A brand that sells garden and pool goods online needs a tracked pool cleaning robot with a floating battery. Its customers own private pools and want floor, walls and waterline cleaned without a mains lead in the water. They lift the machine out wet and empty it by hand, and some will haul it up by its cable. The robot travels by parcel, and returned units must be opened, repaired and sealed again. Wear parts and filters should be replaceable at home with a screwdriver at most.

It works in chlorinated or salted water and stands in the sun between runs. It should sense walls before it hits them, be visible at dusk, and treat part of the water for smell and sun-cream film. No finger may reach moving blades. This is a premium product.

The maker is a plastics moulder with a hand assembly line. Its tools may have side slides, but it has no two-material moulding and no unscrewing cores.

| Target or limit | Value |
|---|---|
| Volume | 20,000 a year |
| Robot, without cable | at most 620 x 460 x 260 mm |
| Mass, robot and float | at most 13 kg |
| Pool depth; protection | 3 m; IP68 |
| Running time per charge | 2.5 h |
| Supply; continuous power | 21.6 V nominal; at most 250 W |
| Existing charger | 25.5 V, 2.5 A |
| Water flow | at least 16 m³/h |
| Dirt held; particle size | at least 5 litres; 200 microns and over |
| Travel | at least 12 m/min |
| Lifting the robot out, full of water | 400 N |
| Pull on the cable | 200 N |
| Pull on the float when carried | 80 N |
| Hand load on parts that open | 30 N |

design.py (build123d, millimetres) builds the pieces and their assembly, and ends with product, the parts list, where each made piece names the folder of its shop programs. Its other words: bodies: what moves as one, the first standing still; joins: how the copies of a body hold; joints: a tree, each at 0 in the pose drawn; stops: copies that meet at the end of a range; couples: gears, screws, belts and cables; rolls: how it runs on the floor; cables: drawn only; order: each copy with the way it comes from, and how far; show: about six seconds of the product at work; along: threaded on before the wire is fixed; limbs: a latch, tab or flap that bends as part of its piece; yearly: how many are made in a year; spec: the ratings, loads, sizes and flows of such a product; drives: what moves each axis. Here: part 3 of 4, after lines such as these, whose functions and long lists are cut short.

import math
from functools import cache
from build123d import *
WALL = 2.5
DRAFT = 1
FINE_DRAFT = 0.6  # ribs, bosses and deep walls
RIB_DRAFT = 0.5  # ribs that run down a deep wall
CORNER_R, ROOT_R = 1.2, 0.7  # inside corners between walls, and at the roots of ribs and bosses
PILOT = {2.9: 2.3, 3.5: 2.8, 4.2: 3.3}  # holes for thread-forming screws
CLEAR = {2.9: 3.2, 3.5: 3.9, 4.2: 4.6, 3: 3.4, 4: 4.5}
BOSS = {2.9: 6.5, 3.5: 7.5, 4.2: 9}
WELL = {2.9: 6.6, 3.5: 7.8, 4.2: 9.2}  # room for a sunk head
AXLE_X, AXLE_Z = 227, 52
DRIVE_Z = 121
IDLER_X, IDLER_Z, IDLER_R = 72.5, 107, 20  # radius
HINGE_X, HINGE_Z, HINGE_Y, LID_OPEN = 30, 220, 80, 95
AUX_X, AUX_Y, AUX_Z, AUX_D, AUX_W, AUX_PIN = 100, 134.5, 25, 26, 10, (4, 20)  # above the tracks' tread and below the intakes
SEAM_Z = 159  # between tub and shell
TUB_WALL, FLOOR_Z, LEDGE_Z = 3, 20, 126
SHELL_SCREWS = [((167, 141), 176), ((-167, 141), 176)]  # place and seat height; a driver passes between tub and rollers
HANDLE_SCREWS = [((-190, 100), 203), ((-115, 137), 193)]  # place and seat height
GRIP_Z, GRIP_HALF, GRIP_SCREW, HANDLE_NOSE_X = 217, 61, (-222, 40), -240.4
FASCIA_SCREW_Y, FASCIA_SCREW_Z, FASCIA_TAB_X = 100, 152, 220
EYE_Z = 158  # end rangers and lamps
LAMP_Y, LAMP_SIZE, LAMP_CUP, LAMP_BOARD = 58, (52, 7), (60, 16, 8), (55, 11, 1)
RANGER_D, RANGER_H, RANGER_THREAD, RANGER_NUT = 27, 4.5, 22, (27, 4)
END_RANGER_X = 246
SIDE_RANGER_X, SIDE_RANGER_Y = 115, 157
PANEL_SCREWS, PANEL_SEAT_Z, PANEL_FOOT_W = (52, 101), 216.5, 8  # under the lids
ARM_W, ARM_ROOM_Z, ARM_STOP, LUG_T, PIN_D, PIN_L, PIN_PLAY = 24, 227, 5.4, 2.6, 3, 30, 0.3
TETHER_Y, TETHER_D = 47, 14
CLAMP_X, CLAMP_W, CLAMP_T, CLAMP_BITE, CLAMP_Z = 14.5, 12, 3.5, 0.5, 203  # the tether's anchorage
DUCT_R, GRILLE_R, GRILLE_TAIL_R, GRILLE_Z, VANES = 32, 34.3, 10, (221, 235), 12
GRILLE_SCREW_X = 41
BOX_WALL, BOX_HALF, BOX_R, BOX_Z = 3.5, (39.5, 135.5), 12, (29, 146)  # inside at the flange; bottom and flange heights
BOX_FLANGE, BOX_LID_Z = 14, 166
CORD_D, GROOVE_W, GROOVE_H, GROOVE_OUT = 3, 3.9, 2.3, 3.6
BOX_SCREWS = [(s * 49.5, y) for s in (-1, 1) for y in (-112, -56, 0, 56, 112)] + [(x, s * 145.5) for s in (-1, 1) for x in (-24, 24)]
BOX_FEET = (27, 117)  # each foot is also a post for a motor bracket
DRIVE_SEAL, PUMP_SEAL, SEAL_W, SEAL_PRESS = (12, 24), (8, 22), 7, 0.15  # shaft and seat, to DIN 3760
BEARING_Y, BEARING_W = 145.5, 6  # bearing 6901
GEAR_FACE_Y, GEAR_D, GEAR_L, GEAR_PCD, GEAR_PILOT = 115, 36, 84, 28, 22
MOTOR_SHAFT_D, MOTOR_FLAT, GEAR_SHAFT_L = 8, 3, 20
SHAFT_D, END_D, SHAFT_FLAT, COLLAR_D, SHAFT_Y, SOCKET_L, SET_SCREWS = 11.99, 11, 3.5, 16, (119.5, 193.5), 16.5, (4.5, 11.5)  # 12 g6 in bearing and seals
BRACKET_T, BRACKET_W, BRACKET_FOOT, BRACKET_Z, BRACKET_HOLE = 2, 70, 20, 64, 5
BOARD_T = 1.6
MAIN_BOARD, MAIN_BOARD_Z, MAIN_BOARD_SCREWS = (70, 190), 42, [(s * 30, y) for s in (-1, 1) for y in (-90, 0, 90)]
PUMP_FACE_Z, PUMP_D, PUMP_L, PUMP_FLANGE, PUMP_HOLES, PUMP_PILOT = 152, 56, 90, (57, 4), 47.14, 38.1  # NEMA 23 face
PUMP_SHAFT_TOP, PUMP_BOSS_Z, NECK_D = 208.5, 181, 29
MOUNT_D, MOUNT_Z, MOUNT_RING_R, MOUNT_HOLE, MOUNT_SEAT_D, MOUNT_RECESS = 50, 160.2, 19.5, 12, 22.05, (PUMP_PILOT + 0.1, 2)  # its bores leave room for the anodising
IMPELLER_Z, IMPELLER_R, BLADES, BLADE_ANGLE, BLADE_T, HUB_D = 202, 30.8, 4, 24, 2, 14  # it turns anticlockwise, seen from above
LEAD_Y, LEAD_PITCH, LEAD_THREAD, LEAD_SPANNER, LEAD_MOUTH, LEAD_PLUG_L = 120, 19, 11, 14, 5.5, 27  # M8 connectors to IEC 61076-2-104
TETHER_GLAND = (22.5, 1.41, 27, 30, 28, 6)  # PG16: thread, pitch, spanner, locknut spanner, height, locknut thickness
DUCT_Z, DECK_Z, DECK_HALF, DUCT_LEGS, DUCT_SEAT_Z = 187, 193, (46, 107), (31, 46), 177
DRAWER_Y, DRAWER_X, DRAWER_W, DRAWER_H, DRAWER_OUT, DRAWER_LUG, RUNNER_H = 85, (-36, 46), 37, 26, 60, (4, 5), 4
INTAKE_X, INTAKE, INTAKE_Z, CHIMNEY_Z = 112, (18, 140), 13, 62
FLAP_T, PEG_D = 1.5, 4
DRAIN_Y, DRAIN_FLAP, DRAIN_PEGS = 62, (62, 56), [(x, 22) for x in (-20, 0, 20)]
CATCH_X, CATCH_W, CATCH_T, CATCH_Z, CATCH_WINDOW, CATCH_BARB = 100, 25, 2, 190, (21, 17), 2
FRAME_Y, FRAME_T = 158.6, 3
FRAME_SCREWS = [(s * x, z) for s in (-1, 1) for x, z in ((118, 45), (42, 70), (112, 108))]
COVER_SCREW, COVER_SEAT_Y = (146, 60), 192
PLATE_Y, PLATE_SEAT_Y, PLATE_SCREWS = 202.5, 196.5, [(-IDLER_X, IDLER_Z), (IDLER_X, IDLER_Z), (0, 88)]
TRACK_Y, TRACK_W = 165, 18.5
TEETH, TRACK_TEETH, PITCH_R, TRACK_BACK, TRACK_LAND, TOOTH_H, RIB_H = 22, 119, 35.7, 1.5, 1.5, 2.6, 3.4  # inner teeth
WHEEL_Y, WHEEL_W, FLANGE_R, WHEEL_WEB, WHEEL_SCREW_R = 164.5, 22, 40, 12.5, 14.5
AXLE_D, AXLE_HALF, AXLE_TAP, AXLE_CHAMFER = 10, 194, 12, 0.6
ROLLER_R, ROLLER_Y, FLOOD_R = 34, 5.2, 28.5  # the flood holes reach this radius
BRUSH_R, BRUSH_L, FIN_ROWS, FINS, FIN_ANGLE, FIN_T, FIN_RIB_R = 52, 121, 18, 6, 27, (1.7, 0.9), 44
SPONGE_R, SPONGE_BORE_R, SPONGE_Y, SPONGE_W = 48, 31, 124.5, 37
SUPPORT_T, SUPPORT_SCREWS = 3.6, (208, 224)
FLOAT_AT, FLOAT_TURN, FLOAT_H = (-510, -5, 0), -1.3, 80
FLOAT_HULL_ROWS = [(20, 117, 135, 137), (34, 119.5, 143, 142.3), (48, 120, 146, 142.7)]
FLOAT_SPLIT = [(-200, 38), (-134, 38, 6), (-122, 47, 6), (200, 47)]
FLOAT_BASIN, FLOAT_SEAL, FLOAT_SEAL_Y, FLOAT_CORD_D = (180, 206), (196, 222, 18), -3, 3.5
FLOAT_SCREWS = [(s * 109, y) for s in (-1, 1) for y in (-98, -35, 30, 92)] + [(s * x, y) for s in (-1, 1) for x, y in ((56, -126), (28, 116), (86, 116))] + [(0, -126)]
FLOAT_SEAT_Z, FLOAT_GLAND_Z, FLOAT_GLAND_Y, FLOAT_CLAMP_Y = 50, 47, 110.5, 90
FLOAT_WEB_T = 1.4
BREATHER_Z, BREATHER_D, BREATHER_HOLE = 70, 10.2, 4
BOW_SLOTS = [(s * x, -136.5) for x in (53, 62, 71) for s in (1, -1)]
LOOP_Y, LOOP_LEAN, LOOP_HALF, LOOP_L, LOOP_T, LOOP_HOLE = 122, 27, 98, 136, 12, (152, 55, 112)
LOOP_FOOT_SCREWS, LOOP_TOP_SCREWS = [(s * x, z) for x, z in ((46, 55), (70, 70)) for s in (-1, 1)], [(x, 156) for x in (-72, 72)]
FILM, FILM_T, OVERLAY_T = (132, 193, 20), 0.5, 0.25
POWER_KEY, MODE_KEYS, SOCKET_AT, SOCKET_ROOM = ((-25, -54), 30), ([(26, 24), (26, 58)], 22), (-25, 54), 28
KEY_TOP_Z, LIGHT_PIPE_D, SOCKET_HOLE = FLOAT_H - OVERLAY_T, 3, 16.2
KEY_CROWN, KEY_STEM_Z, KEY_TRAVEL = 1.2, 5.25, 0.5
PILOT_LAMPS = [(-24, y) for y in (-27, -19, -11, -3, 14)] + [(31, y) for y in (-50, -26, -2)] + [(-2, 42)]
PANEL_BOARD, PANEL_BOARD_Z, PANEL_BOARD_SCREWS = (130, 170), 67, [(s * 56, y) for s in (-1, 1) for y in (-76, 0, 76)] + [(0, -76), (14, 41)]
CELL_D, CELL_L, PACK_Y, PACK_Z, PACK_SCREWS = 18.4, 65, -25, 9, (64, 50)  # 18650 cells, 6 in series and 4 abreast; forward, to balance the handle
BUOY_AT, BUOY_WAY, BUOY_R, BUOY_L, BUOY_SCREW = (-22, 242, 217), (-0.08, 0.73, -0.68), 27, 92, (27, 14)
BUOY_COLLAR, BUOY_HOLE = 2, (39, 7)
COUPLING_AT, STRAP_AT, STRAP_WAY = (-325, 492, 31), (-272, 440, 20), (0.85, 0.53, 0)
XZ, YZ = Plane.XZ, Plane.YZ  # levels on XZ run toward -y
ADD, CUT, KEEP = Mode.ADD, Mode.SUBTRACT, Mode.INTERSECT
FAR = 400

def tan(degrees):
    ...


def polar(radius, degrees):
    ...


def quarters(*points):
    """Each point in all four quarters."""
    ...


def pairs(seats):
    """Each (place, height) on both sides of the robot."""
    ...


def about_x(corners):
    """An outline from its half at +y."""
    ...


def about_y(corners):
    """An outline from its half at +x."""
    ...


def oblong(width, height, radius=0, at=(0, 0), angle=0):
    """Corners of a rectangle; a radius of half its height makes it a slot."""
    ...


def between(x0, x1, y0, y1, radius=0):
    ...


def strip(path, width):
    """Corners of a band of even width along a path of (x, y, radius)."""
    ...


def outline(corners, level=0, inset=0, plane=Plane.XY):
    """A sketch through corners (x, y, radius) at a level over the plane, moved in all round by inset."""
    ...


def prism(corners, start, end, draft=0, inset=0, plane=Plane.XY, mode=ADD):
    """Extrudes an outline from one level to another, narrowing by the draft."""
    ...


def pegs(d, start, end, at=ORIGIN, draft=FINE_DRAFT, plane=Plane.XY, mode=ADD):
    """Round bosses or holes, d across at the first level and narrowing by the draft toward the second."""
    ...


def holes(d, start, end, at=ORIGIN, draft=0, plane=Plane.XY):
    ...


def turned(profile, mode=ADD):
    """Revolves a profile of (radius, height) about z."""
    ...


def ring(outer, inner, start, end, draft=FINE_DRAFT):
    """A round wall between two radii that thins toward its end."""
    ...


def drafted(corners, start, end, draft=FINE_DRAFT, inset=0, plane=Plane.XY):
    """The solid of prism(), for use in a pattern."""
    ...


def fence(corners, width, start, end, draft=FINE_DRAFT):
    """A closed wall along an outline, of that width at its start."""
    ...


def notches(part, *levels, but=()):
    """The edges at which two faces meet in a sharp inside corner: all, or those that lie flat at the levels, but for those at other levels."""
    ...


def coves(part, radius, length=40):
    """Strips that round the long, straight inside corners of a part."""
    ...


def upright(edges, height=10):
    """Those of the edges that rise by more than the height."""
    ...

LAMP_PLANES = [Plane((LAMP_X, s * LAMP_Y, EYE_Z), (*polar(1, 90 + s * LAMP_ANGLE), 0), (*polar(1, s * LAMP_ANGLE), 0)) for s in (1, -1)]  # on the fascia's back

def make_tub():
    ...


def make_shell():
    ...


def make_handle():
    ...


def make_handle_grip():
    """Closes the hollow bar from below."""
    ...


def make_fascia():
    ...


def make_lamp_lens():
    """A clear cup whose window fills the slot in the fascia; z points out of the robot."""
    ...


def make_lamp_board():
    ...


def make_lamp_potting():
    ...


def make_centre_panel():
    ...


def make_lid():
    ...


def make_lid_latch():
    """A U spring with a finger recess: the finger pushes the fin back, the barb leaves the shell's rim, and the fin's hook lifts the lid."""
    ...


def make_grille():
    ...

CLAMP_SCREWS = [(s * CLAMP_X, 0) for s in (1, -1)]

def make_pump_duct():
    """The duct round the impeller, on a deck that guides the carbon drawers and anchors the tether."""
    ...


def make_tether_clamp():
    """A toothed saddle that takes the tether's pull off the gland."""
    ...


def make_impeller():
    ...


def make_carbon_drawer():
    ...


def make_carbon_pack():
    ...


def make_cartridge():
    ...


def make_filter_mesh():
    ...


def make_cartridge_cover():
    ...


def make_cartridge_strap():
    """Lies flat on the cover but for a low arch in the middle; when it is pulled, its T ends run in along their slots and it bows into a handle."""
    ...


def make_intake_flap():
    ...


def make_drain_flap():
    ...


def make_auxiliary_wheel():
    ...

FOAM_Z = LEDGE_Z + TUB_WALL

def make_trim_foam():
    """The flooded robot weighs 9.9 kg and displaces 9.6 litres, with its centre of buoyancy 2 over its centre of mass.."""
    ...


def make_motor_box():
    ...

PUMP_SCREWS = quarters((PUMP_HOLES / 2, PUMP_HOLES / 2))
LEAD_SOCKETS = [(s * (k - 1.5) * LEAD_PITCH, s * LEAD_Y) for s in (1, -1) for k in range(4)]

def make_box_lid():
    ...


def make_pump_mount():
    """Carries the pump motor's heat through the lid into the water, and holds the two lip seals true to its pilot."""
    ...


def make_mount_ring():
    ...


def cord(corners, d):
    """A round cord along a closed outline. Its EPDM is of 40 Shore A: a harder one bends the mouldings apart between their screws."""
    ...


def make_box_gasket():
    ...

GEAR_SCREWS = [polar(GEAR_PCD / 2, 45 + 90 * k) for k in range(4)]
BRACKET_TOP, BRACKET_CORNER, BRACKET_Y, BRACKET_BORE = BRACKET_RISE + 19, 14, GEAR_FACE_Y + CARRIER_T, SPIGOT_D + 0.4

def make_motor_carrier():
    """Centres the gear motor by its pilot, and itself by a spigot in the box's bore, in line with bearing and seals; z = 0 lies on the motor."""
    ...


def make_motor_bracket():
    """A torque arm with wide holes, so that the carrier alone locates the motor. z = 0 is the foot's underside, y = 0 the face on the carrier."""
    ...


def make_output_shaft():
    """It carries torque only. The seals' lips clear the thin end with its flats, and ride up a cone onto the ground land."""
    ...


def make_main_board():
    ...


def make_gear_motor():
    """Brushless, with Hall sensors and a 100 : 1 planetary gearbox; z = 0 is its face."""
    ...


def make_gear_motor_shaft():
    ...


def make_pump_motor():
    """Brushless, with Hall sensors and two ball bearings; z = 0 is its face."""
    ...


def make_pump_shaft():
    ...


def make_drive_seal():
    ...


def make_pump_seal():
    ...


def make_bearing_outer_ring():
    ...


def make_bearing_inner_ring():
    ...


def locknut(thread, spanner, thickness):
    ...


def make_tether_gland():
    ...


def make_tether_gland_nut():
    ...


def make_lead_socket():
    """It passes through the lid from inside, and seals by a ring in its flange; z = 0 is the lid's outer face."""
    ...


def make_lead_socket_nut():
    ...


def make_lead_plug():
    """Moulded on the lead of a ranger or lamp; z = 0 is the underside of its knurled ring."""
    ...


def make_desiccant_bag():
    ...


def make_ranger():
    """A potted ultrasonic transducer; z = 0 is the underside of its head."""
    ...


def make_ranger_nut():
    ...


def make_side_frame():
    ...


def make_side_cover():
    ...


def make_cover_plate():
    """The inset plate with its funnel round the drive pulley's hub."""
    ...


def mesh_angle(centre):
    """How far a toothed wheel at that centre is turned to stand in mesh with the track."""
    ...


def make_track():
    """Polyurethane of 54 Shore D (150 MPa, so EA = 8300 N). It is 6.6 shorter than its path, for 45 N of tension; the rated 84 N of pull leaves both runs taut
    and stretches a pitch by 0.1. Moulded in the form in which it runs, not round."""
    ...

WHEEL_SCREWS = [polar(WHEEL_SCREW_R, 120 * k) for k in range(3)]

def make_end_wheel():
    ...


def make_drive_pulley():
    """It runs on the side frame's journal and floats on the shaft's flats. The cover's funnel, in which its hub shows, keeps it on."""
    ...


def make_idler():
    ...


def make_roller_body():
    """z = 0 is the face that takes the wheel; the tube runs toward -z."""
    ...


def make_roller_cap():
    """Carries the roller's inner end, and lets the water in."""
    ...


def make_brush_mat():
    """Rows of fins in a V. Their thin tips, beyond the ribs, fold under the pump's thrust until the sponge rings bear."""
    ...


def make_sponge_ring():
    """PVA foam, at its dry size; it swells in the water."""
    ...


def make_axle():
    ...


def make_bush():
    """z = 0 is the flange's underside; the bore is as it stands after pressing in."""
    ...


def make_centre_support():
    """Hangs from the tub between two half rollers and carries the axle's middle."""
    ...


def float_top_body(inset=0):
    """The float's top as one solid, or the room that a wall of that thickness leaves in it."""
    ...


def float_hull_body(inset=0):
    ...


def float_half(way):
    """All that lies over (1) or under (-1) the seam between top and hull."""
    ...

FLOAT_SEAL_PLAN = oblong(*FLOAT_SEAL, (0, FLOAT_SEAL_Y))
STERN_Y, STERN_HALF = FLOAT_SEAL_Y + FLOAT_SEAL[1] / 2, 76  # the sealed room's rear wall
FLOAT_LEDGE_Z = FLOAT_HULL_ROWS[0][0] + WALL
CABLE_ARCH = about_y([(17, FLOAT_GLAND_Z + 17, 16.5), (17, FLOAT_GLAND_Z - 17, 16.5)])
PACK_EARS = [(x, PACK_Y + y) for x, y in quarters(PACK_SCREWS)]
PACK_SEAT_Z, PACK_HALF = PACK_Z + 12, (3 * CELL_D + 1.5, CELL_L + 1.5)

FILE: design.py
def make_float_hull():
    rib_z = FLOAT_HULL_ROWS[0][0] - 0.5
    with BuildPart() as cradle:  # ribs that stiffen the bottom, and seat the pack on all sides
        add([drafted(oblong(1.8, 240, 0, (x * PACK_SCREWS[0], 0)), 1, rib_z) for x in (-1, -0.5, 0, 0.5, 1)])
        add([drafted(oblong(200, 1.8, 0, (0, PACK_Y + y * (PACK_HALF[1] - 4))), 1, rib_z) for y in (-1, 0, 1, 1.5)])
        add(float_hull_body(WALL / 2), mode=KEEP)
        prism(oblong(2 * PACK_HALF[0], 2 * PACK_HALF[1], 0, (0, PACK_Y)), PACK_Z, rib_z, -DRAFT, -0.15, mode=CUT)
    with BuildPart() as hull:
        add(float_hull_body())
        add(float_hull_body(WALL), mode=CUT)
        fillet(notches(hull.part, WALL, FLOAT_LEDGE_Z - WALL, FLOAT_LEDGE_Z), CORNER_R)
        add(float_half(1), mode=CUT)
        prism(about_y([(16.5, FLOAT_GLAND_Z - 17, 15), (18, 60)]), -130, -150, plane=XZ, mode=CUT)
        # two ribs make the gasket's groove
        for s in (1, -1):
            step = s * (FLOAT_CORD_D + 2.6)
            add(fence(oblong(FLOAT_SEAL[0] + step, FLOAT_SEAL[1] + step, FLOAT_SEAL[2] + step / 2, (0, FLOAT_SEAL_Y)), 1.9, FLOAT_LEDGE_Z - 1, FLOAT_LEDGE_Z + 5.5, DRAFT))
        pegs(WELL[3.5] + 4.2, FLOAT_LEDGE_Z - 1, FLOAT_SEAT_Z, FLOAT_SCREWS, DRAFT)
        holes(WELL[3.5] + 0.2, FLOAT_LEDGE_Z - WALL, FLOAT_SEAT_Z - WALL, FLOAT_SCREWS, DRAFT)
        holes(CLEAR[3.5], FLOAT_SEAT_Z - WALL, FLOAT_SEAT_Z, FLOAT_SCREWS)
        add(cradle.part)
        pegs(BOSS[3.5], PACK_SEAT_Z, 1, PACK_EARS, -FINE_DRAFT)
        holes(PILOT[3.5], PACK_SEAT_Z, WALL + 0.5, PACK_EARS, FINE_DRAFT)
        add([drafted(oblong(6, 7, 1, at), FLOAT_LEDGE_Z - WALL, 36, DRAFT) for at in BOW_SLOTS], mode=CUT)  # the space outside the seal drains here
    return hull.part


def float_web(at):
    """It ties a screw's boss to the sealing wall, so that the screw presses the gasket and does not bend the deck.."""
    on_wall, _ = outline(oblong(*FLOAT_SEAL[:2], 0, (0, FLOAT_SEAL_Y)), inset=0.5).outer_wire().closest_points((*at, 0))
    return drafted(strip([(on_wall.X, on_wall.Y), at], FLOAT_WEB_T), FLOAT_SEAT_Z + 1, FLOAT_H, -RIB_DRAFT)


def make_float_top():
    ceiling, foot, stern = FLOAT_H - WALL - 0.5, FLOAT_LEDGE_Z + 0.77 * FLOAT_CORD_D, STERN_Y
    anchors = [(x, FLOAT_CLAMP_Y) for x, _ in CLAMP_SCREWS]
    with BuildPart() as wall:  # round the sealed room
        add(fence(FLOAT_SEAL_PLAN, 2.2, foot, FLOAT_H, -0.5))
        # a bridge behind the gland anchors the tether
        prism(strip(about_y([(22, stern), (22, FLOAT_CLAMP_Y, 4)]), 2), FLOAT_GLAND_Z, FLOAT_H, -FINE_DRAFT)
        pegs(BOSS[3.5], FLOAT_GLAND_Z, FLOAT_H, anchors, -FINE_DRAFT)
        pegs(BOSS[3.5], FLOAT_SEAT_Z, FLOAT_H, FLOAT_SCREWS, -FINE_DRAFT)
        add([float_web(at) for at in FLOAT_SCREWS])
        fillet(upright(notches(wall.part)), ROOT_R)
        holes(PILOT[3.5], FLOAT_SEAT_Z, FLOAT_H, FLOAT_SCREWS, FINE_DRAFT)
        holes(PILOT[3.5], FLOAT_GLAND_Z, ceiling, anchors, FINE_DRAFT)
        holes(TETHER_D - 2 * CLAMP_BITE, 3 - FLOAT_CLAMP_Y, -3 - FLOAT_CLAMP_Y, [(0, FLOAT_GLAND_Z)], plane=XZ)
        add(float_top_body(WALL / 2).fuse(drafted(oblong(220, 250), 20, 40, 0)), mode=KEEP)
    with BuildPart() as inside:
        pegs(BOSS[2.9], PANEL_BOARD_Z + BOARD_T, FLOAT_H, PANEL_BOARD_SCREWS, -FINE_DRAFT)
        for x, _ in LOOP_FOOT_SCREWS:  # gussets carry the handle's load into the deck and down the wall
            loft([outline(between(x - t / 2, x + t / 2, stern - depth, stern), z) for z, depth, t in ((foot + 5, 3, 1.3), (ceiling + 1, 21, 2.3))], ruled=True)
        add(float_top_body(WALL / 2).fuse(drafted(oblong(220, 250), 20, 40, 0)), mode=KEEP)
    with BuildPart() as label:  # shallow field on the bow
        prism(between(-FILM[0] / 2, FILM[0] / 2, -133, -104, 6), 70, FLOAT_H, -10)
        add(float_top_body().moved(Pos(0, 0, -0.4)), mode=CUT)
    with BuildPart() as top:
        add(float_top_body())
        add(float_top_body(WALL + 0.5), mode=CUT)
        add(float_half(-1), mode=CUT)
        add(wall.part)
        add(coves(top.part, ROOT_R))
        add(label.part, mode=CUT)
        prism(between(-LOOP_HALF - 0.3, LOOP_HALF + 0.3, LOOP_Y, 160), FLOAT_H, 30, -FINE_DRAFT, mode=CUT)
        add(inside.part)
        roots = notches(top.part).filter_by_position(Axis.Y, -PANEL_BOARD[1] / 2, stern - 0.5).filter_by_position(Axis.Z, 0, ceiling + 0.1)
        fillet(roots.filter_by(lambda edge: 40 < abs(edge.center().X) < STERN_HALF), ROOT_R)  # of the gussets and the board's posts
        holes(PILOT[2.9], PANEL_BOARD_Z + BOARD_T, ceiling, PANEL_BOARD_SCREWS, FINE_DRAFT)
        # seats for the gland, the breather and the handle
        prism([(stern, ceiling - 0.3), (LOOP_Y - 0.1, ceiling - 0.05), (LOOP_Y - 0.1, ceiling + 1), (stern, ceiling + 1)], -STERN_HALF, STERN_HALF, plane=YZ)
        pegs(32, -stern, -FLOAT_GLAND_Y, [(0, FLOAT_GLAND_Z)], 0, XZ)
        prism(between(-8, 8, FLOAT_GLAND_Z, ceiling + 0.5), -stern, -FLOAT_GLAND_Y, plane=XZ)
        holes(TETHER_GLAND[0] + 0.2, 3 - stern, -FLOAT_GLAND_Y, [(0, FLOAT_GLAND_Z)], plane=XZ)
        holes(BREATHER_HOLE, 3 - stern, -FLOAT_GLAND_Y, [(0, BREATHER_Z)], plane=XZ)
        pegs(BOSS[4.2], -LOOP_Y, -stern, LOOP_FOOT_SCREWS, -FINE_DRAFT, XZ)
        add([drafted(between(x - 1.1, x + 1.1, z, ceiling + 0.8), -stern, 0.3 - LOOP_Y, plane=XZ) for x, z in LOOP_FOOT_SCREWS])
        holes(PILOT[4.2], -LOOP_Y, -stern - 1, LOOP_FOOT_SCREWS, FINE_DRAFT, XZ)
        # the key panel's recess and its openings
        prism(oblong(*FILM), KEY_TOP_Z - FILM_T, FLOAT_H, inset=-1, mode=CUT)
        for d, at in panel_openings():
            holes(d, ceiling, FLOAT_H, at)
        add([drafted(oblong(9, 1.8, 0.9, (s * 112, y + step)), 52, 76, 0) for s in (1, -1) for y in (-70, 72) for step in (-2.5, 2.5)], mode=CUT)  # vents
    return top.part


def panel_openings():
    return [(POWER_KEY[1] + 0.2, [POWER_KEY[0]]), (MODE_KEYS[1] + 0.2, MODE_KEYS[0]), (SOCKET_HOLE, [SOCKET_AT]), (LIGHT_PIPE_D + 0.08, PILOT_LAMPS)]


def make_float_gasket():
    return cord(FLOAT_SEAL_PLAN, FLOAT_CORD_D)


def loop_plane(shift=0):
    """The leaning plane in which the halves of the float's handle meet, shifted along y."""
    return Plane((0, LOOP_Y + 7 + shift, FLOAT_SPLIT[-1][1] + 0.3), (1, 0, 0), (0, -math.cos(math.radians(LOOP_LEAN)), math.sin(math.radians(LOOP_LEAN))))


@cache
def loop_body(way, inset=0):
    """The front (-1) or back (1) half of the float's handle as one solid, or its room."""
    edge = about_y([(LOOP_HALF, -25), (LOOP_HALF, LOOP_L, 30)])
    hole = between(-LOOP_HOLE[0] / 2, LOOP_HOLE[0] / 2, *LOOP_HOLE[1:], 13)
    rows = [(-inset, 0), (LOOP_T - 5 - 0.4 * inset, 0.5), (LOOP_T - inset, 4.5 - 0.6 * inset)]  # shift, bevel
    with BuildPart() as body:
        loft([outline(edge, 0, inset + bevel, loop_plane(way * shift)) for shift, bevel in rows], ruled=True)
        loft([outline(hole, 0, -inset - bevel, loop_plane(way * shift)) for shift, bevel in rows], ruled=True, mode=CUT)
        if way < 0:  # the foot blends into the float's deck
            loft([outline(about_y([(LOOP_HALF - step, 30), (LOOP_HALF - step, z, 4)]), -y, inset, XZ) for y, z, step in ((LOOP_Y + inset, FLOAT_H, 1.6), (LOOP_Y + 9, FLOAT_H + 1.5, 1.4), (LOOP_Y + 22, FLOAT_H + 13, 1.1))], ruled=True)
            split(bisect_by=loop_plane(inset), keep=Keep.TOP)
            split(bisect_by=XZ.offset(-LOOP_Y - inset), keep=Keep.BOTTOM)
    return body.part


def loop_y(z):
    """y of the handle's parting at that height."""
    return loop_plane().origin.Y + (z - loop_plane().origin.Z) * tan(LOOP_LEAN)


def trim_loop():
    """Cuts a half of the handle off over the hull, and makes the arch for the tether."""
    split(bisect_by=Plane.XY.offset(loop_plane().origin.Z), keep=Keep.TOP)
    prism(CABLE_ARCH, -110, -180, plane=XZ, mode=CUT)


LOOP_JOINT_Y = loop_y(LOOP_TOP_SCREWS[0][1]) + 1


def make_float_handle():
    room = loop_body(-1, WALL)
    with BuildPart() as bosses:
        pegs(BOSS[2.9], -LOOP_JOINT_Y, -LOOP_JOINT_Y + 25, LOOP_TOP_SCREWS, -FINE_DRAFT, XZ)
        split(bisect_by=loop_plane(1 - LOOP_T), keep=Keep.BOTTOM)
    with BuildPart() as handle:
        add(loop_body(-1))
        add(room, mode=CUT)
        trim_loop()
        add(bosses.part)
        fillet(notches(handle.part).filter_by(lambda edge: edge.center().Z > FLOAT_SEAT_Z + 4 and room.distance_to(edge @ 0.5) < 0.01), CORNER_R)
        holes(PILOT[2.9], -LOOP_JOINT_Y, -LOOP_JOINT_Y + 9, LOOP_TOP_SCREWS, FINE_DRAFT, XZ)
        holes(CLEAR[4.2], -LOOP_Y, -LOOP_Y - WALL, LOOP_FOOT_SCREWS, plane=XZ)
    return handle.part


def make_float_handle_back():
    seats = [(LOOP_FOOT_SCREWS, 4.2, LOOP_Y + WALL), (LOOP_TOP_SCREWS, 2.9, LOOP_JOINT_Y)]
    with BuildPart() as wells:
        for at, size, y in seats:
            pegs(WELL[size] + 3.6, -y, -y - 35, at, -FINE_DRAFT, XZ)
        split(bisect_by=loop_plane(LOOP_T - 1), keep=Keep.TOP)
    with BuildPart() as back:
        add(loop_body(1))
        add(loop_body(1, WALL), mode=CUT)
        trim_loop()
        fillet(notches(back.part), CORNER_R)
        add(wells.part)
        fillet(notches(back.part).filter_by(lambda edge: edge.center().Z < FLOAT_H), ROOT_R)
        for at, size, y in seats:
            holes(WELL[size] - 0.4, -y - WALL, -y - 40, at, -FINE_DRAFT, XZ)
            holes(CLEAR[size], -y, -y - WALL, at, plane=XZ)
    return back.part


def make_panel_film():
    with BuildPart() as film:
        prism(oblong(*FILM), 0, FILM_T)
        for d, at in panel_openings():
            holes(d, 0, FILM_T, at)
    return film.part


def make_panel_overlay():
    """Clear, and unbroken over keys and lamps: it seals the key panel."""
    with BuildPart() as overlay:
        prism(oblong(*FILM), 0, OVERLAY_T)
        holes(SOCKET_HOLE, 0, OVERLAY_T, [SOCKET_AT])
    return overlay.part


def make_breather():
    """It evens out the pressure in the battery's room, and lets a cell's gas out."""
    with BuildPart() as patch:
        pegs(BREATHER_D, 0, 0.3, draft=0)
    return patch.part


def key(d):
    """A rubber key under the overlay: its flange lies under the deck, its skirt stands on the board, its stem stands just over the switch."""
    r, deck, top = d / 2, FLOAT_H - WALL - 0.5 - PANEL_BOARD_Z - BOARD_T, KEY_TOP_Z - PANEL_BOARD_Z - BOARD_T
    with BuildPart() as cap:
        turned([(r, 0), (r + 2, 0), (r + 2, deck), (r, deck), (r, top, 0.7), (0, top), (0, KEY_STEM_Z), (1.8, KEY_STEM_Z), (2, top - KEY_CROWN), (r - 1.6, top - KEY_CROWN), (r - 1.6, deck - 1.5), (r, deck - 2)])
    return cap.part


def make_power_key():
    return key(POWER_KEY[1])


def make_mode_key():
    return key(MODE_KEYS[1])


def make_light_pipe():
    with BuildPart() as pipe:
        pegs(LIGHT_PIPE_D, 0, -9, draft=0)
    return pipe.part


def make_panel_board():
    with BuildPart() as board:
        prism(oblong(*PANEL_BOARD, 4), 0, BOARD_T)
        holes(CLEAR[2.9], 0, BOARD_T, PANEL_BOARD_SCREWS)
        holes(SOCKET_ROOM, 0, BOARD_T, [SOCKET_AT])
    return board.part


def make_battery_pack():
    """24 cells in two layers between holders, with the protection board on top.."""
    half_x, half_y = PACK_HALF
    with BuildPart() as pack:
        for s in (1, -1):
            pegs(CELL_D - 0.2, 0, s * CELL_L, [((k - 2.5) * CELL_D, z * CELL_D + 1) for k in range(6) for z in (0.5, 1.5)], 0, XZ)
        for y in (-half_y + 4, 0, half_y - 4):
            prism(between(-half_x, half_x, 0, 2 * CELL_D + 2, 4), y - 4, y + 4, plane=XZ)
        prism(oblong(60, 2 * half_y - 4, 2), 2 * CELL_D + 2, 2 * CELL_D + 6)
        for x, y in quarters(PACK_SCREWS):
            prism(between(math.copysign(half_x - 2, x), x + math.copysign(5, x), y - math.copysign(6, y), math.copysign(half_y, y), 1), PACK_SEAT_Z - PACK_Z, PACK_SEAT_Z - PACK_Z + 3)
        holes(CLEAR[3.5], 0, 20, quarters(PACK_SCREWS))
    return pack.part


def make_charging_socket():
    """z = 0 is the underside of its flange, which squeezes the cap's keeper as its gasket."""
    with BuildPart() as socket:
        turned([(0, -16), (8, -16), (8, 0), (11.5, 0), (11.5, 2), (8, 2), (8, 12), (5, 12), (5, 3), (0, 3)])
    return socket.part


def make_charging_socket_nut():
    return locknut(16, 20, 4)


def make_charging_cap():
    with BuildPart() as cap:
        turned([(8, 0), (13, 0), (13, 4), (11.8, 5), (11.4, 17, 1.5), (2, 17), (2, 18.4), (3.4, 18.4), (3, 21), (0, 21), (0, 12), (8, 12)])
        pegs(2.6, 4, 15.5, [polar(11.4, 30 * k) for k in range(12)], 0)
    return cap.part


def make_cap_keeper():
    """A soft strap from a ring under the socket to a ring on the cap."""
    top = 20.7
    with BuildPart() as keeper:
        ring(19, 8.1, 0, 1.2, 0)
        prism(strip([(-17, 0.6), (-39, 0.6, 9), (-39, top + 3, 9), (-14, top + 3, 10), (-4.5, top)], 1.2), -3.5, 3.5, plane=XZ)
        ring(5.5, 2.1, top - 0.65, top + 0.65, 0)
    return keeper.part


# ---------------------------------------------------------------- on the tether
def buoy_body(inset=0):
    """A half of the cable float as one solid along x, or the room inside."""
    rows = [(BUOY_L / 2 - inset, 13), (BUOY_L / 2 - 4 - 0.8 * inset, 21), (BUOY_L / 2 - 11 - 0.3 * inset, BUOY_R)]
    rows = [(-x, r) for x, r in rows] + rows[::-1]
    with BuildPart() as body:
        loft([outline([(*polar(r * 1.08, 60 * k), r * 0.5) for k in range(6)], x, inset, YZ) for x, r in rows], ruled=True)
        prism(oblong(BUOY_L, FAR), -inset, BUOY_R + 5, 3, inset, mode=KEEP)
    return body.part


def make_cable_float_half():
    bosses, wells = ([(s * BUOY_SCREW[0], side * BUOY_SCREW[1]) for s in (1, -1)] for side in (1, -1))
    with BuildPart() as inside:
        pegs(BOSS[2.9], 0, 30, bosses, -FINE_DRAFT)
        holes(PILOT[2.9], 0, 20, bosses, FINE_DRAFT)
        pegs(WELL[2.9] + 3.4, 0, 30, wells, -FINE_DRAFT)
        add(buoy_body(1), mode=KEEP)
    with BuildPart() as half:
        add(buoy_body())
        for s in (1, -1):  # collars
            pegs(TETHER_D + 7, s * (BUOY_L / 2 - 1), s * (BUOY_L / 2 + BUOY_COLLAR), draft=10, plane=YZ)
        split(bisect_by=Plane.XY, keep=Keep.TOP)
        add(buoy_body(2), mode=CUT)
        add(inside.part)
        holes(TETHER_D - 0.4, -BUOY_L, BUOY_L, plane=YZ)  # the ends bite on the tether
        holes(3.2, 10, BUOY_R, quarters(BUOY_HOLE), DRAFT)
        holes(WELL[2.9] - 0.4, WALL, 30, wells, -FINE_DRAFT)
        holes(CLEAR[2.9], 0, WALL, wells)
    return half.part


def make_cable_float_core():
    with BuildPart() as core:
        ring(23.5, TETHER_D / 2, 5.2 - BUOY_SCREW[0], BUOY_SCREW[0] - 5.2, 0)
    return core.part


def make_tether_coupling():
    """A watertight plug and socket with a screwed ring, along z."""
    with BuildPart() as coupling:
        turned([(TETHER_D / 2, -62), (10, -62), (15, -36), (18, -35), (19, -14), (30, -14, 2), (30, 14, 2), (22, 14), (21, 34, 3), (TETHER_D / 2, 36)])
        pegs(4, -12, 12, [polar(29, 30 * k) for k in range(12)], 0)
    return coupling.part


BUNDLE = [polar(TETHER_D / math.sqrt(3), a) for a in (210, 330, 90)]  # three turns of the tether side by side


def make_coil_strap():
    reach = 1 + (TETHER_D + 2) / (TETHER_D / math.sqrt(3))
    with BuildPart() as strap:
        add(fence([(x * reach, y * reach, TETHER_D / 2 + 1) for x, y in BUNDLE], 2, -18, 18, 0))
    return strap.part


def make_cable_strap():
    with BuildPart() as strap:
        ring(16, TETHER_D / 2, -9, 9, 0)
    return strap.part


# ---------------------------------------------------------------- standard parts
def pan_head(d, head, height, length, point):
    with BuildPart() as screw:
        turned([(0, -length), (d / 2 - point * 0.41, -length), (d / 2, point - length), (d / 2, 0), (head / 2, 0), (head / 2, height, height * 0.55), (0, height)])
        for angle in (0, 90):
            prism(oblong(head * 0.55, head * 0.14, 0, angle=angle), height, height * 0.4, mode=CUT)
    return screw.part


def tapping_screw(d, length):
    return pan_head(d, round(1.9 * d, 1), round(0.83 * d, 1), length, 0.8 * d)


def machine_screw(d, length):
    return pan_head(d, *{3: (5.6, 2.4), 4: (8, 3.1)}[d], length, 0.12 * d)


def make_set_screw():
    with BuildPart() as screw:
        turned([(0, -5), (1.55, -5), (2, -4.5), (2, 0), (0, 0)])
        prism([polar(1.15, 60 * k) for k in range(6)], 0, -1.5, mode=CUT)
    return screw.part


def grooved_pin(d, length):
    """ISO 8742."""
    with BuildPart() as pin:
        turned(about_x([(0, length / 2), (0.4 * d, length / 2), (d / 2, length / 2 - 0.1 * d), (d / 2, length / 6), (d / 2 + 0.04, length / 6 - 1)]))
    return pin.part


# ---------------------------------------------------------------- places
FLIP = Rot(180, 0, 0)
ENDS = [Location(), Rot(0, 0, 180)]  # front, rear
SIDES = [Rot(0, 0, 180) * Rot(90, 0, 0), Rot(90, 0, 0)]  # left, right
FORWARD, LEFTWARD = Rot(0, 90, 0) * Rot(0, 0, 90), Rot(-90, 0, 0)  # these turn z to +x and to +y
DRIVES = [side * Pos(0, DRIVE_Z) for side in SIDES]
DRIVE_HUBS = [drive * Rot(0, 0, mesh_angle((0, DRIVE_Z)) % (360 / TEETH) + 5 * 360 / TEETH - 90) for drive in DRIVES]  # the flats face up
ROLLER_SEATS = [(SIDES[0], -AXLE_X), (SIDES[0], AXLE_X), (SIDES[1], AXLE_X), (SIDES[1], -AXLE_X)]  # left front, left rear, right front, right rear
ROLLERS = [side * Pos(x, AXLE_Z) * Rot(0, 0, mesh_angle((x, AXLE_Z))) for side, x in ROLLER_SEATS]
MATS = [side * Pos(x, AXLE_Z, ROLLER_Y - 2) * (Pos(0, 0, BRUSH_L) * FLIP if x > 0 else Location()) for side, x in ROLLER_SEATS]
IDLERS = [side * Pos(math.copysign(IDLER_X, x), IDLER_Z, WHEEL_Y) for side, x in ROLLER_SEATS]
AUX_WHEELS = [Pos(x, y, AUX_Z) * LEFTWARD for x, y in quarters((AUX_X, AUX_Y))]
LAMPS = [end * plane.location for end in ENDS for plane in LAMP_PLANES]
RANGERS = [end * Pos(END_RANGER_X, 0, EYE_Z) * FORWARD for end in ENDS] + [Pos(SIDE_RANGER_X, s * SIDE_RANGER_Y, SEAM_Z) * Rot(-s * 90, 0, 0) for s in (1, -1)]
DRAWERS = [Pos(0, s * DRAWER_Y, BOX_LID_Z) for s in (1, -1)]
FLOAT = Pos(FLOAT_AT) * Rot(0, 0, FLOAT_TURN)
FLOAT_GLAND = FLOAT * Pos(0, FLOAT_GLAND_Y, FLOAT_GLAND_Z) * LEFTWARD
SOCKET = FLOAT * Pos(*SOCKET_AT, FLOAT_H)
BUOY = Plane(BUOY_AT, BUOY_WAY, Vector(BUOY_WAY).cross(Vector(1, 0, 0)) * -1).location
STRAP = Plane(STRAP_AT, Vector(0, 0, 1).cross(Vector(STRAP_WAY)), STRAP_WAY).location
CLAMPS = [Pos(0, TETHER_Y, CLAMP_Z) * LEFTWARD, FLOAT * Pos(0, FLOAT_CLAMP_Y, FLOAT_GLAND_Z) * FLIP]
SEAL_PAIR = [Location(), Pos(0, 0, 2 * SEAL_W) * FLIP]  # inner, outer


def down(at, z):
    """Places of screws that are driven down from that height."""
    return [Pos(x, y, z) for x, y in at]


def up(at, z):
    """Places of screws that are driven up from that height."""
    return [Pos(x, y, z) * FLIP for x, y in at]


def within(frames, places):
    return [frame * place for frame in frames for place in places]


if __name__ == "__main__":
    fascia, lens, lamp_board, potting, ranger, ranger_nut = make_fascia(), make_lamp_lens(), make_lamp_board(), make_lamp_potting(), make_ranger(), make_ranger_nut()
    lid, latch, cartridge, mesh, cartridge_cover = make_lid(), make_lid_latch(), make_cartridge(), make_filter_mesh(), make_cartridge_cover()
    intake_flap, drain_flap, drawer, carbon, aux_wheel = make_intake_flap(), make_drain_flap(), make_carbon_drawer(), make_carbon_pack(), make_auxiliary_wheel()
    cartridge_strap, trim_foam = make_cartridge_strap(), make_trim_foam()
    gear_motor, gear_shaft, bracket, output_shaft, set_screw = make_gear_motor(), make_gear_motor_shaft(), make_motor_bracket(), make_output_shaft(), make_set_screw()
    carrier, clamp, lead_socket, lead_nut, lead_plug = make_motor_carrier(), make_tether_clamp(), make_lead_socket(), make_lead_socket_nut(), make_lead_plug()
    outer_ring, inner_ring, drive_seal, pump_seal = make_bearing_outer_ring(), make_bearing_inner_ring(), make_drive_seal(), make_pump_seal()
    tether_gland, tether_nut = make_tether_gland(), make_tether_gland_nut()
    frame, cover, plate, track, pulley, idler = make_side_frame(), make_side_cover(), make_cover_plate(), make_track(), make_drive_pulley(), make_idler()
    wheel, roller, roller_cap, mat, sponge = make_end_wheel(), make_roller_body(), make_roller_cap(), make_brush_mat(), make_sponge_ring()
    axle, bush, support, mode_key, light_pipe, buoy_half = make_axle(), make_bush(), make_centre_support(), make_mode_key(), make_light_pipe(), make_cable_float_half()
    st29x9, st29x13, st35x13, st42x13, st42x16 = (tapping_screw(*size) for size in ((2.9, 9.5), (2.9, 13), (3.5, 13), (4.2, 13), (4.2, 16)))
    m3x20, m4x10, m4x12, hinge_pin, wheel_pin = machine_screw(3, 20), machine_screw(4, 10), machine_screw(4, 12), grooved_pin(PIN_D, PIN_L), grooved_pin(*AUX_PIN)
    assembly = Compound(children=[
        Location() * make_tub(),  # Tub-1
        Location() * make_shell(),  # Shell-1
        *[p * st42x16 for at, z in pairs(SHELL_SCREWS) for p in up(at, z - TUB_WALL)],  # Shell screw
        Location() * make_handle(),  # Handle-1
        *[p * st42x13 for at, z in pairs(HANDLE_SCREWS) for p in up(at, z - WALL)],  # Handle screw
        Location() * make_handle_grip(),  # Handle grip-1
        *[p * st29x9 for p in up([GRIP_SCREW, (GRIP_SCREW[0], -GRIP_SCREW[1])], GRIP_Z - 2.2)],  # Grip screw
        *[end * fascia for end in ENDS],  # Fascia
        *[end * Pos(FASCIA_TAB_X - 2.92, s * FASCIA_SCREW_Y, FASCIA_SCREW_Z) * Rot(0, -90, 0) * st35x13 for end in ENDS for s in (1, -1)],  # Fascia screw
        *[p * lens for p in LAMPS],  # Lamp lens
        *[p * Pos(0, 0, -4 - LAMP_BOARD[2]) * lamp_board for p in LAMPS],  # Lamp board
        *[p * potting for p in LAMPS],  # Lamp potting
        *[p * ranger for p in RANGERS],  # Ranger
        *[p * Pos(0, 0, -wall) * ranger_nut for p, wall in zip(RANGERS, (WALL, WALL, 2.42, 2.42))],  # Ranger nut
        Location() * make_centre_panel(),  # Centre panel-1
        *[p * st35x13 for p in down(quarters(PANEL_SCREWS), PANEL_SEAT_Z + WALL)],  # Panel screw
        *[end * lid for end in ENDS],  # Lid
        *[end * latch for end in ENDS],  # Lid latch
        *[Pos(x, y, HINGE_Z) * LEFTWARD * hinge_pin for x, y in quarters((HINGE_X, HINGE_Y))],  # Hinge pin
        *[end * cartridge for end in ENDS],  # Cartridge
        *[end * mesh for end in ENDS],  # Filter mesh
        *[end * cartridge_cover for end in ENDS],  # Cartridge cover
        *[end * Pos(CATCH_X, 0, 0) * cartridge_strap for end in ENDS],  # Cartridge strap
        *[end * Pos(0, 0, CHIMNEY_Z + FLAP_T) * FLIP * intake_flap for end in ENDS],  # Intake flap
        *[end * Pos(0, DRAIN_Y, FLOOR_Z - FLAP_T) * drain_flap for end in ENDS],  # Drain flap
        *[p * drawer for p in DRAWERS],  # Carbon drawer
        *[p * carbon for p in DRAWERS],  # Carbon pack
        *[p * aux_wheel for p in AUX_WHEELS],  # Auxiliary wheel
        *[p * wheel_pin for p in AUX_WHEELS],  # Wheel pin
        *[end * Pos(0, 0, FOAM_Z) * trim_foam for end in ENDS],  # Trim foam
        Location() * make_motor_box(),  # Motor box-1
        *[p * st42x16 for p in up(quarters(BOX_FEET), FLOOR_Z)],  # Foot screw
        Pos(0, 0, BOX_Z[1] - GROOVE_H + CORD_D / 2 - 0.35) * make_box_gasket(),  # Box gasket-1
        Location() * make_box_lid(),  # Box lid-1
        *[p * st35x13 for p in down(BOX_SCREWS, BOX_Z[1] + BOX_WALL)],  # Box screw
        Pos(0, 0, MAIN_BOARD_Z) * make_main_board(),  # Main board-1

        *[p * st29x9 for p in down(MAIN_BOARD_SCREWS, MAIN_BOARD_Z + BOARD_T)],  # Board screw
        Pos(0, -114, BOX_Z[0] + BOX_WALL + 7) * make_desiccant_bag(),  # Desiccant bag-1
        *[p * Pos(0, 0, GEAR_FACE_Y) * gear_motor for p in DRIVES],  # Gear motor
        *[p * Pos(0, 0, GEAR_FACE_Y) * gear_shaft for p in DRIVE_HUBS],  # Gear motor shaft
        *[p * Pos(0, 0, GEAR_FACE_Y) * carrier for p in DRIVES],  # Motor carrier
        *[end * Pos(0, BRACKET_Y, BRACKET_Z) * bracket for end in ENDS],  # Motor bracket
        *[p * m3x20 for p in within(DRIVES, down(GEAR_SCREWS, BRACKET_Y + BRACKET_T))],  # Gear motor screw
        *[p * st42x13 for p in down(quarters(BOX_FEET), BRACKET_Z + BRACKET_T)],  # Bracket screw
        *[p * Pos(0, 0, SHAFT_Y[0]) * output_shaft for p in DRIVE_HUBS],  # Output shaft
        *[p * Pos(0, MOTOR_FLAT + 5, SHAFT_Y[0] + z) * LEFTWARD * set_screw for p in DRIVE_HUBS for z in SET_SCREWS],  # Set screw
        *[p * Pos(0, 0, BEARING_Y) * outer_ring for p in DRIVES],  # Bearing outer ring
        *[p * Pos(0, 0, BEARING_Y) * inner_ring for p in DRIVES],  # Bearing inner ring
        *[p * Pos(0, 0, BEARING_Y + BEARING_W + 1) * seat * drive_seal for p in DRIVES for seat in SEAL_PAIR],  # Drive seal
        Location() * make_pump_mount(),  # Pump mount-1
        Pos(0, 0, MOUNT_Z + GROOVE_H / 2) * make_mount_ring(),  # Mount ring-1
        Pos(0, 0, PUMP_FACE_Z) * make_pump_motor(),  # Pump motor-1
        Pos(0, 0, PUMP_FACE_Z) * make_pump_shaft(),  # Pump shaft-1
        *[p * st42x13 for p in up(PUMP_SCREWS, PUMP_FACE_Z - PUMP_FLANGE[1])],  # Pump screw
        *[Pos(0, 0, BOX_LID_Z) * seat * pump_seal for seat in SEAL_PAIR],  # Pump seal
        Pos(0, 0, IMPELLER_Z) * make_impeller(),  # Impeller-1
        Pos(0, 0, PUMP_SHAFT_TOP + WALL) * m4x10,  # Impeller screw-1
        *[p * tether_gland for p in (Pos(0, TETHER_Y, BOX_LID_Z), FLOAT_GLAND)],  # Tether gland
        *[p * tether_nut for p in (Pos(0, TETHER_Y, BOX_LID_Z - BOX_WALL), FLOAT_GLAND * Pos(0, 0, -3.92))],  # Tether gland nut
        *[p * clamp for p in CLAMPS],  # Tether clamp
        *[p * st35x13 for p in within(CLAMPS, down(CLAMP_SCREWS, CLAMP_T))],  # Clamp screw
        *[p * Rot(0, 0, 30) * lead_socket for p in down(LEAD_SOCKETS, BOX_LID_Z)],  # Lead socket
        *[p * Rot(0, 0, 30) * lead_nut for p in up(LEAD_SOCKETS, BOX_LID_Z)],  # Lead socket nut
        *[p * lead_plug for p in down(LEAD_SOCKETS, BOX_LID_Z + LEAD_MOUTH)],  # Lead plug
        Location() * make_pump_duct(),  # Pump duct-1
        *[p * st35x13 for p in down(quarters(DUCT_LEGS), DUCT_SEAT_Z + WALL)],  # Duct screw
        Location() * make_grille(),  # Grille-1
        *[Pos(s * GRILLE_SCREW_X, 0, GRILLE_Z[0] + 2.2) * st29x9 for s in (1, -1)],  # Grille screw
        *[side * frame for side in SIDES],  # Side frame
        *[p * st35x13 for p in within(SIDES, down(FRAME_SCREWS, FRAME_Y + FRAME_T))],  # Frame screw
        *[p * Pos(0, 0, WHEEL_Y) * pulley for p in DRIVE_HUBS],  # Drive pulley
        *[p * idler for p in IDLERS],  # Idler
        *[side * Pos(0, 0, TRACK_Y) * track for side in SIDES],  # Track
        *[side * cover for side in SIDES],  # Side cover
        *[side * Pos(s * COVER_SCREW[0], COVER_SCREW[1], COVER_SEAT_Y + WALL) * st35x13 for side in SIDES for s in (1, -1)],  # Cover screw
        *[side * plate for side in SIDES],  # Cover plate
        *[p * st35x13 for p in within(SIDES, down(PLATE_SCREWS, PLATE_SEAT_Y + WALL))],  # Plate screw
        *[end * Pos(AXLE_X, 0, AXLE_Z) * LEFTWARD * axle for end in ENDS],  # Axle
        *[p * Pos(0, 0, AXLE_HALF + WALL) * m4x12 for p in ROLLERS],  # Axle screw
        *[end * SIDES[1] * support for end in ENDS],  # Centre support
        *[p * st35x13 for p in within(ENDS, down([(x, 0) for x in SUPPORT_SCREWS], LEDGE_Z + TUB_WALL))],  # Support screw
        *[p * Pos(0, 0, WHEEL_Y) * roller for p in ROLLERS],  # Roller body
        *[p * Pos(0, 0, ROLLER_Y) * roller_cap for p in ROLLERS],  # Roller cap
        *[p * Pos(0, 0, WHEEL_Y) * wheel for p in ROLLERS],  # End wheel
        *[p * st35x13 for p in within(ROLLERS, down(WHEEL_SCREWS, WHEEL_Y + WHEEL_WEB + WALL))],  # Wheel screw
        *[p * bush for p in within(ROLLERS, [Pos(0, 0, WHEEL_Y + WHEEL_W), Pos(0, 0, ROLLER_Y - 2) * FLIP])],  # Bush
        *[p * mat for p in MATS],  # Brush mat
        *[p * Pos(0, 0, SPONGE_Y) * sponge for p in ROLLERS],  # Sponge ring
        FLOAT * make_float_hull(),  # Float hull-1
        FLOAT * make_float_top(),  # Float top-1
        FLOAT * Pos(0, 0, FLOAT_LEDGE_Z + FLOAT_CORD_D / 2 - 0.4) * make_float_gasket(),  # Float gasket-1
        *[FLOAT * p * st35x13 for p in up(FLOAT_SCREWS, FLOAT_SEAT_Z - WALL)],  # Float screw
        FLOAT * make_float_handle(),  # Float handle-1
        FLOAT * make_float_handle_back(),  # Float handle back-1
        *[FLOAT * Pos(x, LOOP_Y + 2 * WALL, z) * LEFTWARD * st42x16 for x, z in LOOP_FOOT_SCREWS],  # Loop foot screw
        *[FLOAT * Pos(x, LOOP_JOINT_Y + WALL, z) * LEFTWARD * st29x9 for x, z in LOOP_TOP_SCREWS],  # Loop screw
        FLOAT * Pos(0, PACK_Y, PACK_Z) * make_battery_pack(),  # Battery pack-1
        *[FLOAT * p * st35x13 for p in down(PACK_EARS, PACK_SEAT_Z + 3)],  # Pack screw
        FLOAT * Pos(0, 0, PANEL_BOARD_Z) * make_panel_board(),  # Panel board-1
        *[FLOAT * p * st29x9 for p in up(PANEL_BOARD_SCREWS, PANEL_BOARD_Z)],  # Panel board screw
        FLOAT * Pos(0, 0, KEY_TOP_Z - FILM_T) * make_panel_film(),  # Panel film-1
        FLOAT * Pos(0, 0, KEY_TOP_Z) * make_panel_overlay(),  # Panel overlay-1
        FLOAT * Pos(0, FLOAT_GLAND_Y, BREATHER_Z) * LEFTWARD * make_breather(),  # Breather-1
        FLOAT * Pos(*POWER_KEY[0], PANEL_BOARD_Z + BOARD_T) * make_power_key(),  # Power key-1
        *[FLOAT * p * mode_key for p in down(MODE_KEYS[0], PANEL_BOARD_Z + BOARD_T)],  # Mode key
        *[FLOAT * p * light_pipe for p in down(PILOT_LAMPS, KEY_TOP_Z)],  # Light pipe
        SOCKET * make_cap_keeper(),  # Cap keeper-1
        SOCKET * Pos(0, 0, 1) * make_charging_socket(),  # Charging socket-1
        SOCKET * Pos(0, 0, -WALL - 0.5) * make_charging_socket_nut(),  # Charging socket nut-1
        SOCKET * Pos(0, 0, 3) * make_charging_cap(),  # Charging cap-1
        *[BUOY * p * buoy_half for p in (Location(), FLIP)],  # Cable float half
        BUOY * Rot(0, 90, 0) * make_cable_float_core(),  # Cable float core-1
        *[BUOY * p * Pos(s * BUOY_SCREW[0], -BUOY_SCREW[1], WALL) * st29x13 for p in (Location(), FLIP) for s in (1, -1)],  # Cable float screw
        Pos(COUPLING_AT) * Rot(0, 90, 0) * make_tether_coupling(),  # Tether coupling-1
        Pos(COUPLING_AT) * Pos(46, 0, 0) * Rot(0, 90, 0) * make_cable_strap(),  # Cable strap-1
        STRAP * make_coil_strap(),  # Coil strap-1
    ])


# ---------------------------------------------------------------- product
def made(name, material, finish, **more):
    return {name: {"folder": name.lower().replace(" ", "_"), "material": material, "finish": finish, **more}}


def bought(what, material, finish, grams, **more):
    return {"bought": what, "material": material, "finish": finish, "grams": grams, **more}


def thread(male, d, pitch, start, end):
    return {"male": male, "d": d, "pitch": pitch, "from": list(start), "to": list(end)}


def copies(name, *numbers):
    """Names of copies: those with the numbers given."""
    return [f"{name}-{n}" for n in numbers]


def every(name, count, first=1):
    return copies(name, *range(first, first + count))


def put(names, way=None, travel=30, **more):
    return {"put": [names] if isinstance(names, str) else names, **({"from": list(way), "travel": travel} if way else {}), **more}


def group(name, *steps):
    return {"group": name, "steps": list(steps)}


def point(place, x=0, y=0, z=0):
    return [round(v, 2) for v in (place * Pos(x, y, z)).position]


def way(place, x=0, y=0, z=1):
    return [round(v, 5) for v in (place * Pos(x, y, z)).position - place.position]


def cable(d, finish, points, place=Location()):
    """A cable through points; a point's second three numbers, if it has them, are the cable's heading there."""
    spots = [Vector(*p[:3]) for p in points]
    heads = [Vector(*p[3:]) if len(p) > 3 else (spots[min(k + 1, len(spots) - 1)] - spots[max(k - 1, 0)]) for k, p in enumerate(points)]
    return {"d": d, "finish": finish, "through": [["chassis", point(place, *s), way(place, *h.normalized())] for s, h in zip(spots, heads)]}


UP, DOWN = (0, 0, 1), (0, 0, -1)
WHITE, SLATE, CHARCOAL, BLACK, BLUE, GREY = (f"#{c} plastic" for c in ("e9e9ee", "434b57", "2b2e33", "151618", "1592ea", "68717b"))
STEEL = "stainless steel"
HANDS, CORNERS, FILTERS = ("left", "right"), ("left front", "left rear", "right front", "right rear"), ("front", "rear")
SCREWS = {  # all of A4 stainless steel
    "TAPPING 2.9x9.5": ["Grip screw", "Board screw", "Grille screw", "Loop screw", "Panel board screw"],
    "TAPPING 2.9x13": ["Cable float screw"],
    "TAPPING 3.5x13": ["Fascia screw", "Panel screw", "Box screw", "Duct screw", "Frame screw", "Cover screw", "Plate screw", "Support screw", "Wheel screw", "Float screw", "Pack screw", "Clamp screw"],
    "TAPPING 4.2x13": ["Handle screw", "Bracket screw", "Pump screw"],
    "TAPPING 4.2x16": ["Shell screw", "Foot screw", "Loop foot screw"],
    "ISO7045 M3x20 with locking patch": ["Gear motor screw"],
    "ISO7045 M4x10 with locking patch": ["Impeller screw"],
    "ISO7045 M4x12 with locking patch": ["Axle screw"],
    "ISO4026 M4x5 with locking patch": ["Set screw"],
}
GEAR_MOTOR = "brushless planetary gear motor 36 mm, 24 V 25 W, 100 : 1, 60 rpm, 3 N m, Hall sensors"
PUMP_MOTOR = "brushless motor 57 mm, 24 V 150 W, 3000 rpm, 0.45 N m, Hall sensors"
RANGER = "ultrasonic ranger, 5 V, potted, IP68, M22 x 1.5 with nut"
GLAND = "nylon cable gland with long Pg 16 thread and locknut, for 14 mm cable, IP68"
LEAD_SOCKET = "M8 panel socket, 4 poles, IP68, stainless, rear mounting, with O-ring, nut and wires"
SEAL = "type AS with dust lip, FKM, spring of stainless steel 316, packed with grease"
CHARGING = "charging socket 25.5 V 2.5 A, IP68, M16, with nut, screw cap and keeper"

PIECES = {
    **made("Tub", "ABS", CHARCOAL), **made("Shell", "ASA", WHITE), **made("Handle", "PC-ABS", GREY), **made("Handle grip", "ASA", CHARCOAL),
    **made("Fascia", "PC", BLACK), **made("Lamp lens", "PC", "#dfe6f0 plastic"), **made("Lamp board", "FR4", "white"),
    **made("Centre panel", "ASA", SLATE), **made("Lid", "ASA", SLATE), **made("Lid latch", "ASA", "#5a626d plastic"), **made("Grille", "ASA", BLUE),
    **made("Pump duct", "ABS", BLACK), **made("Impeller", "PP-GF30", "#b5d334 plastic"), **made("Carbon drawer", "PP", BLUE),
    **made("Cartridge", "PP", "#d6d6e0 plastic"), **made("Cartridge cover", "PP", "#d6d6e0 plastic"), **made("Cartridge strap", "PP", "#d6d6e0 plastic", flexible=True),
    **made("Intake flap", "silicone", "grey rubber"), **made("Drain flap", "silicone", "black rubber"), **made("Auxiliary wheel", "acetal (POM)", WHITE),
    **made("Motor box", "PC", BLACK), **made("Box lid", "PC", BLACK), **made("Box gasket", "rubber EPDM", "black rubber"),
    **made("Motor bracket", "galvanised steel DX51D", "zinc steel"), **made("Main board", "FR4", "green"), **made("Pump mount", "aluminium 6061-T6", "dark grey anodised"), **made("Trim foam", "foam", "white foam"),
    **made("Output shaft", "stainless steel 316", STEEL, threads=[thread(False, 4, 0.7, (0, COLLAR_D / 2, z), (0, MOTOR_SHAFT_D / 2, z)) for z in SET_SCREWS]),
    **made("Motor carrier", "aluminium 6061-T6", "aluminium"), **made("Tether clamp", "PP-GF30", BLACK),
    **made("Side frame", "PP-GF30", BLACK), **made("Side cover", "ASA", CHARCOAL), **made("Cover plate", "ASA", CHARCOAL),
    **made("Drive pulley", "acetal (POM)", BLUE), **made("Idler", "acetal (POM)", WHITE), **made("Track", "TPU", "black rubber"),
    **made("End wheel", "acetal (POM)", BLUE), **made("Roller body", "ABS", BLUE), **made("Roller cap", "ABS", BLACK),
    **made("Brush mat", "rubber EPDM", "#1d2026 rubber"), **made("Sponge ring", "foam", "#a4a4a6 foam"), **made("Centre support", "acetal (POM)", BLACK),
    **made("Axle", "stainless steel 316", STEEL, threads=[thread(False, 4, 0.7, (0, 0, s * AXLE_HALF), (0, 0, s * (AXLE_HALF - AXLE_TAP))) for s in (1, -1)]),
    **made("Float hull", "ASA", CHARCOAL), **made("Float top", "ASA", WHITE), **made("Float gasket", "rubber EPDM", "black rubber"),
    **made("Float handle", "ASA", WHITE), **made("Float handle back", "ASA", WHITE), **made("Panel film", "PET", "#12a5f2 plastic"), **made("Panel overlay", "PET", "clear"),
    **made("Power key", "rubber EPDM", "#b4ef45 rubber"), **made("Mode key", "rubber EPDM", "#eeeeee rubber"), **made("Panel board", "FR4", "green"),
    **made("Cable float half", "PP", BLUE), **made("Cable float core", "foam", "white foam"),
    **{name: {"bought": size, "finish": STEEL} for size, names in SCREWS.items() for name in names},
    "Gear motor": bought(GEAR_MOTOR, "steel and copper", "steel", 370, threads=[thread(False, 3, 0.5, (x, y, 0), (x, y, -7)) for x, y in GEAR_SCREWS]),
    "Gear motor shaft": bought(GEAR_MOTOR, "steel C45", "steel", 11),
    "Pump motor": bought(PUMP_MOTOR, "steel and copper", "blackened steel", 1050),
    "Pump shaft": bought(PUMP_MOTOR, "stainless steel 316", STEEL, 30, threads=[thread(False, 4, 0.7, (0, 0, PUMP_SHAFT_TOP - PUMP_FACE_Z), (0, 0, PUMP_SHAFT_TOP - PUMP_FACE_Z - 11))]),
    "Hinge pin": bought("grooved pin ISO 8742 3 x 30", "stainless steel 316", STEEL, 1.7),
    "Wheel pin": bought("grooved pin ISO 8742 4 x 20", "stainless steel 316", STEEL, 2),
    "Mount ring": {"bought": "ORING 36x3", "material": "rubber EPDM"},
    "Bearing outer ring": {"bought": "BEARING 6901"},
    "Bearing inner ring": {"bought": "BEARING 6901"},
    "Drive seal": bought(f"rotary shaft seal 12 x 24 x 7, {SEAL}", "rubber FKM", "brown rubber", 5.2),
    "Pump seal": bought(f"rotary shaft seal 8 x 22 x 7, {SEAL}", "rubber FKM", "brown rubber", 4.8),
    "Bush": bought("flanged plain bush 10 x 12 x 10, flange 18, plastic, for use under water", "acetal (POM)", "dark grey plastic", 0.7),
    "Breather": bought("self-adhesive vent 10.2 mm, porous membrane on a PET carrier, IP68", "PET", "white plastic", 0.03),
    "Tether gland": bought(GLAND, "pa6", BLACK, 16, threads=[thread(True, *TETHER_GLAND[:2], (0, 0, 0), (0, 0, -10))]),
    "Tether gland nut": bought(GLAND, "pa6", BLACK, 2.7, threads=[thread(False, *TETHER_GLAND[:2], (0, 0, 0), (0, 0, -TETHER_GLAND[5]))]),
    "Lead socket": bought(LEAD_SOCKET, "stainless steel 316", STEEL, 7, threads=[thread(True, LEAD_THREAD, 1, (0, 0, LEAD_MOUTH), (0, 0, -1)), thread(False, 8, 1, (0, 0, LEAD_MOUTH), (0, 0, LEAD_MOUTH - 7))]),
    "Lead socket nut": bought(LEAD_SOCKET, "stainless steel 316", STEEL, 1.5, threads=[thread(False, LEAD_THREAD, 1, (0, 0, 0), (0, 0, -2.5))]),
    "Lead plug": bought("M8 plug, 4 poles, IP68, with a stainless ring, moulded on its lead", "pa6", BLACK, 5, threads=[thread(True, 8, 1, (0, 0, 0), (0, 0, -6))]),
    "Ranger": bought(RANGER, "epoxy", "#a6e019 plastic", 18, threads=[thread(True, RANGER_THREAD, 1.5, (0, 0, 0), (0, 0, -15))]),
    "Ranger nut": bought(RANGER, "pa6", BLACK, 1.2, threads=[thread(False, RANGER_THREAD, 1.5, (0, 0, 0), (0, 0, -RANGER_NUT[1]))]),
    "Lamp potting": bought("potting resin, polyurethane", "resin", BLACK, 2),
    "Filter mesh": bought("woven PP filter mesh, 180 micron", "PP", "#f2f2f6 fabric", 12),
    "Carbon pack": bought("activated carbon in a mesh bag", "fabric", "black fabric", 30),
    "Desiccant bag": bought("silica gel bag 20 g", "card", "tan", 20),
    "Battery pack": bought("lithium-ion pack 6S4P of 18650 cells of 3.5 Ah, 21.6 V 14 Ah, with 20 A protection board and thermistor", "lithium cells", "#3d7f5c plastic", 1330),
    "Light pipe": bought("light pipe 3 x 9", "PC", "#f5f5f5 plastic", 0.1),
    "Charging socket": bought(CHARGING, "brass", "nickel", 16, threads=[thread(True, 16, 1, (0, 0, 0), (0, 0, -16)), thread(True, 16, 1, (0, 0, 12), (0, 0, 2))]),
    "Charging socket nut": bought(CHARGING, "brass", "nickel", 5, threads=[thread(False, 16, 1, (0, 0, 0), (0, 0, -4))]),
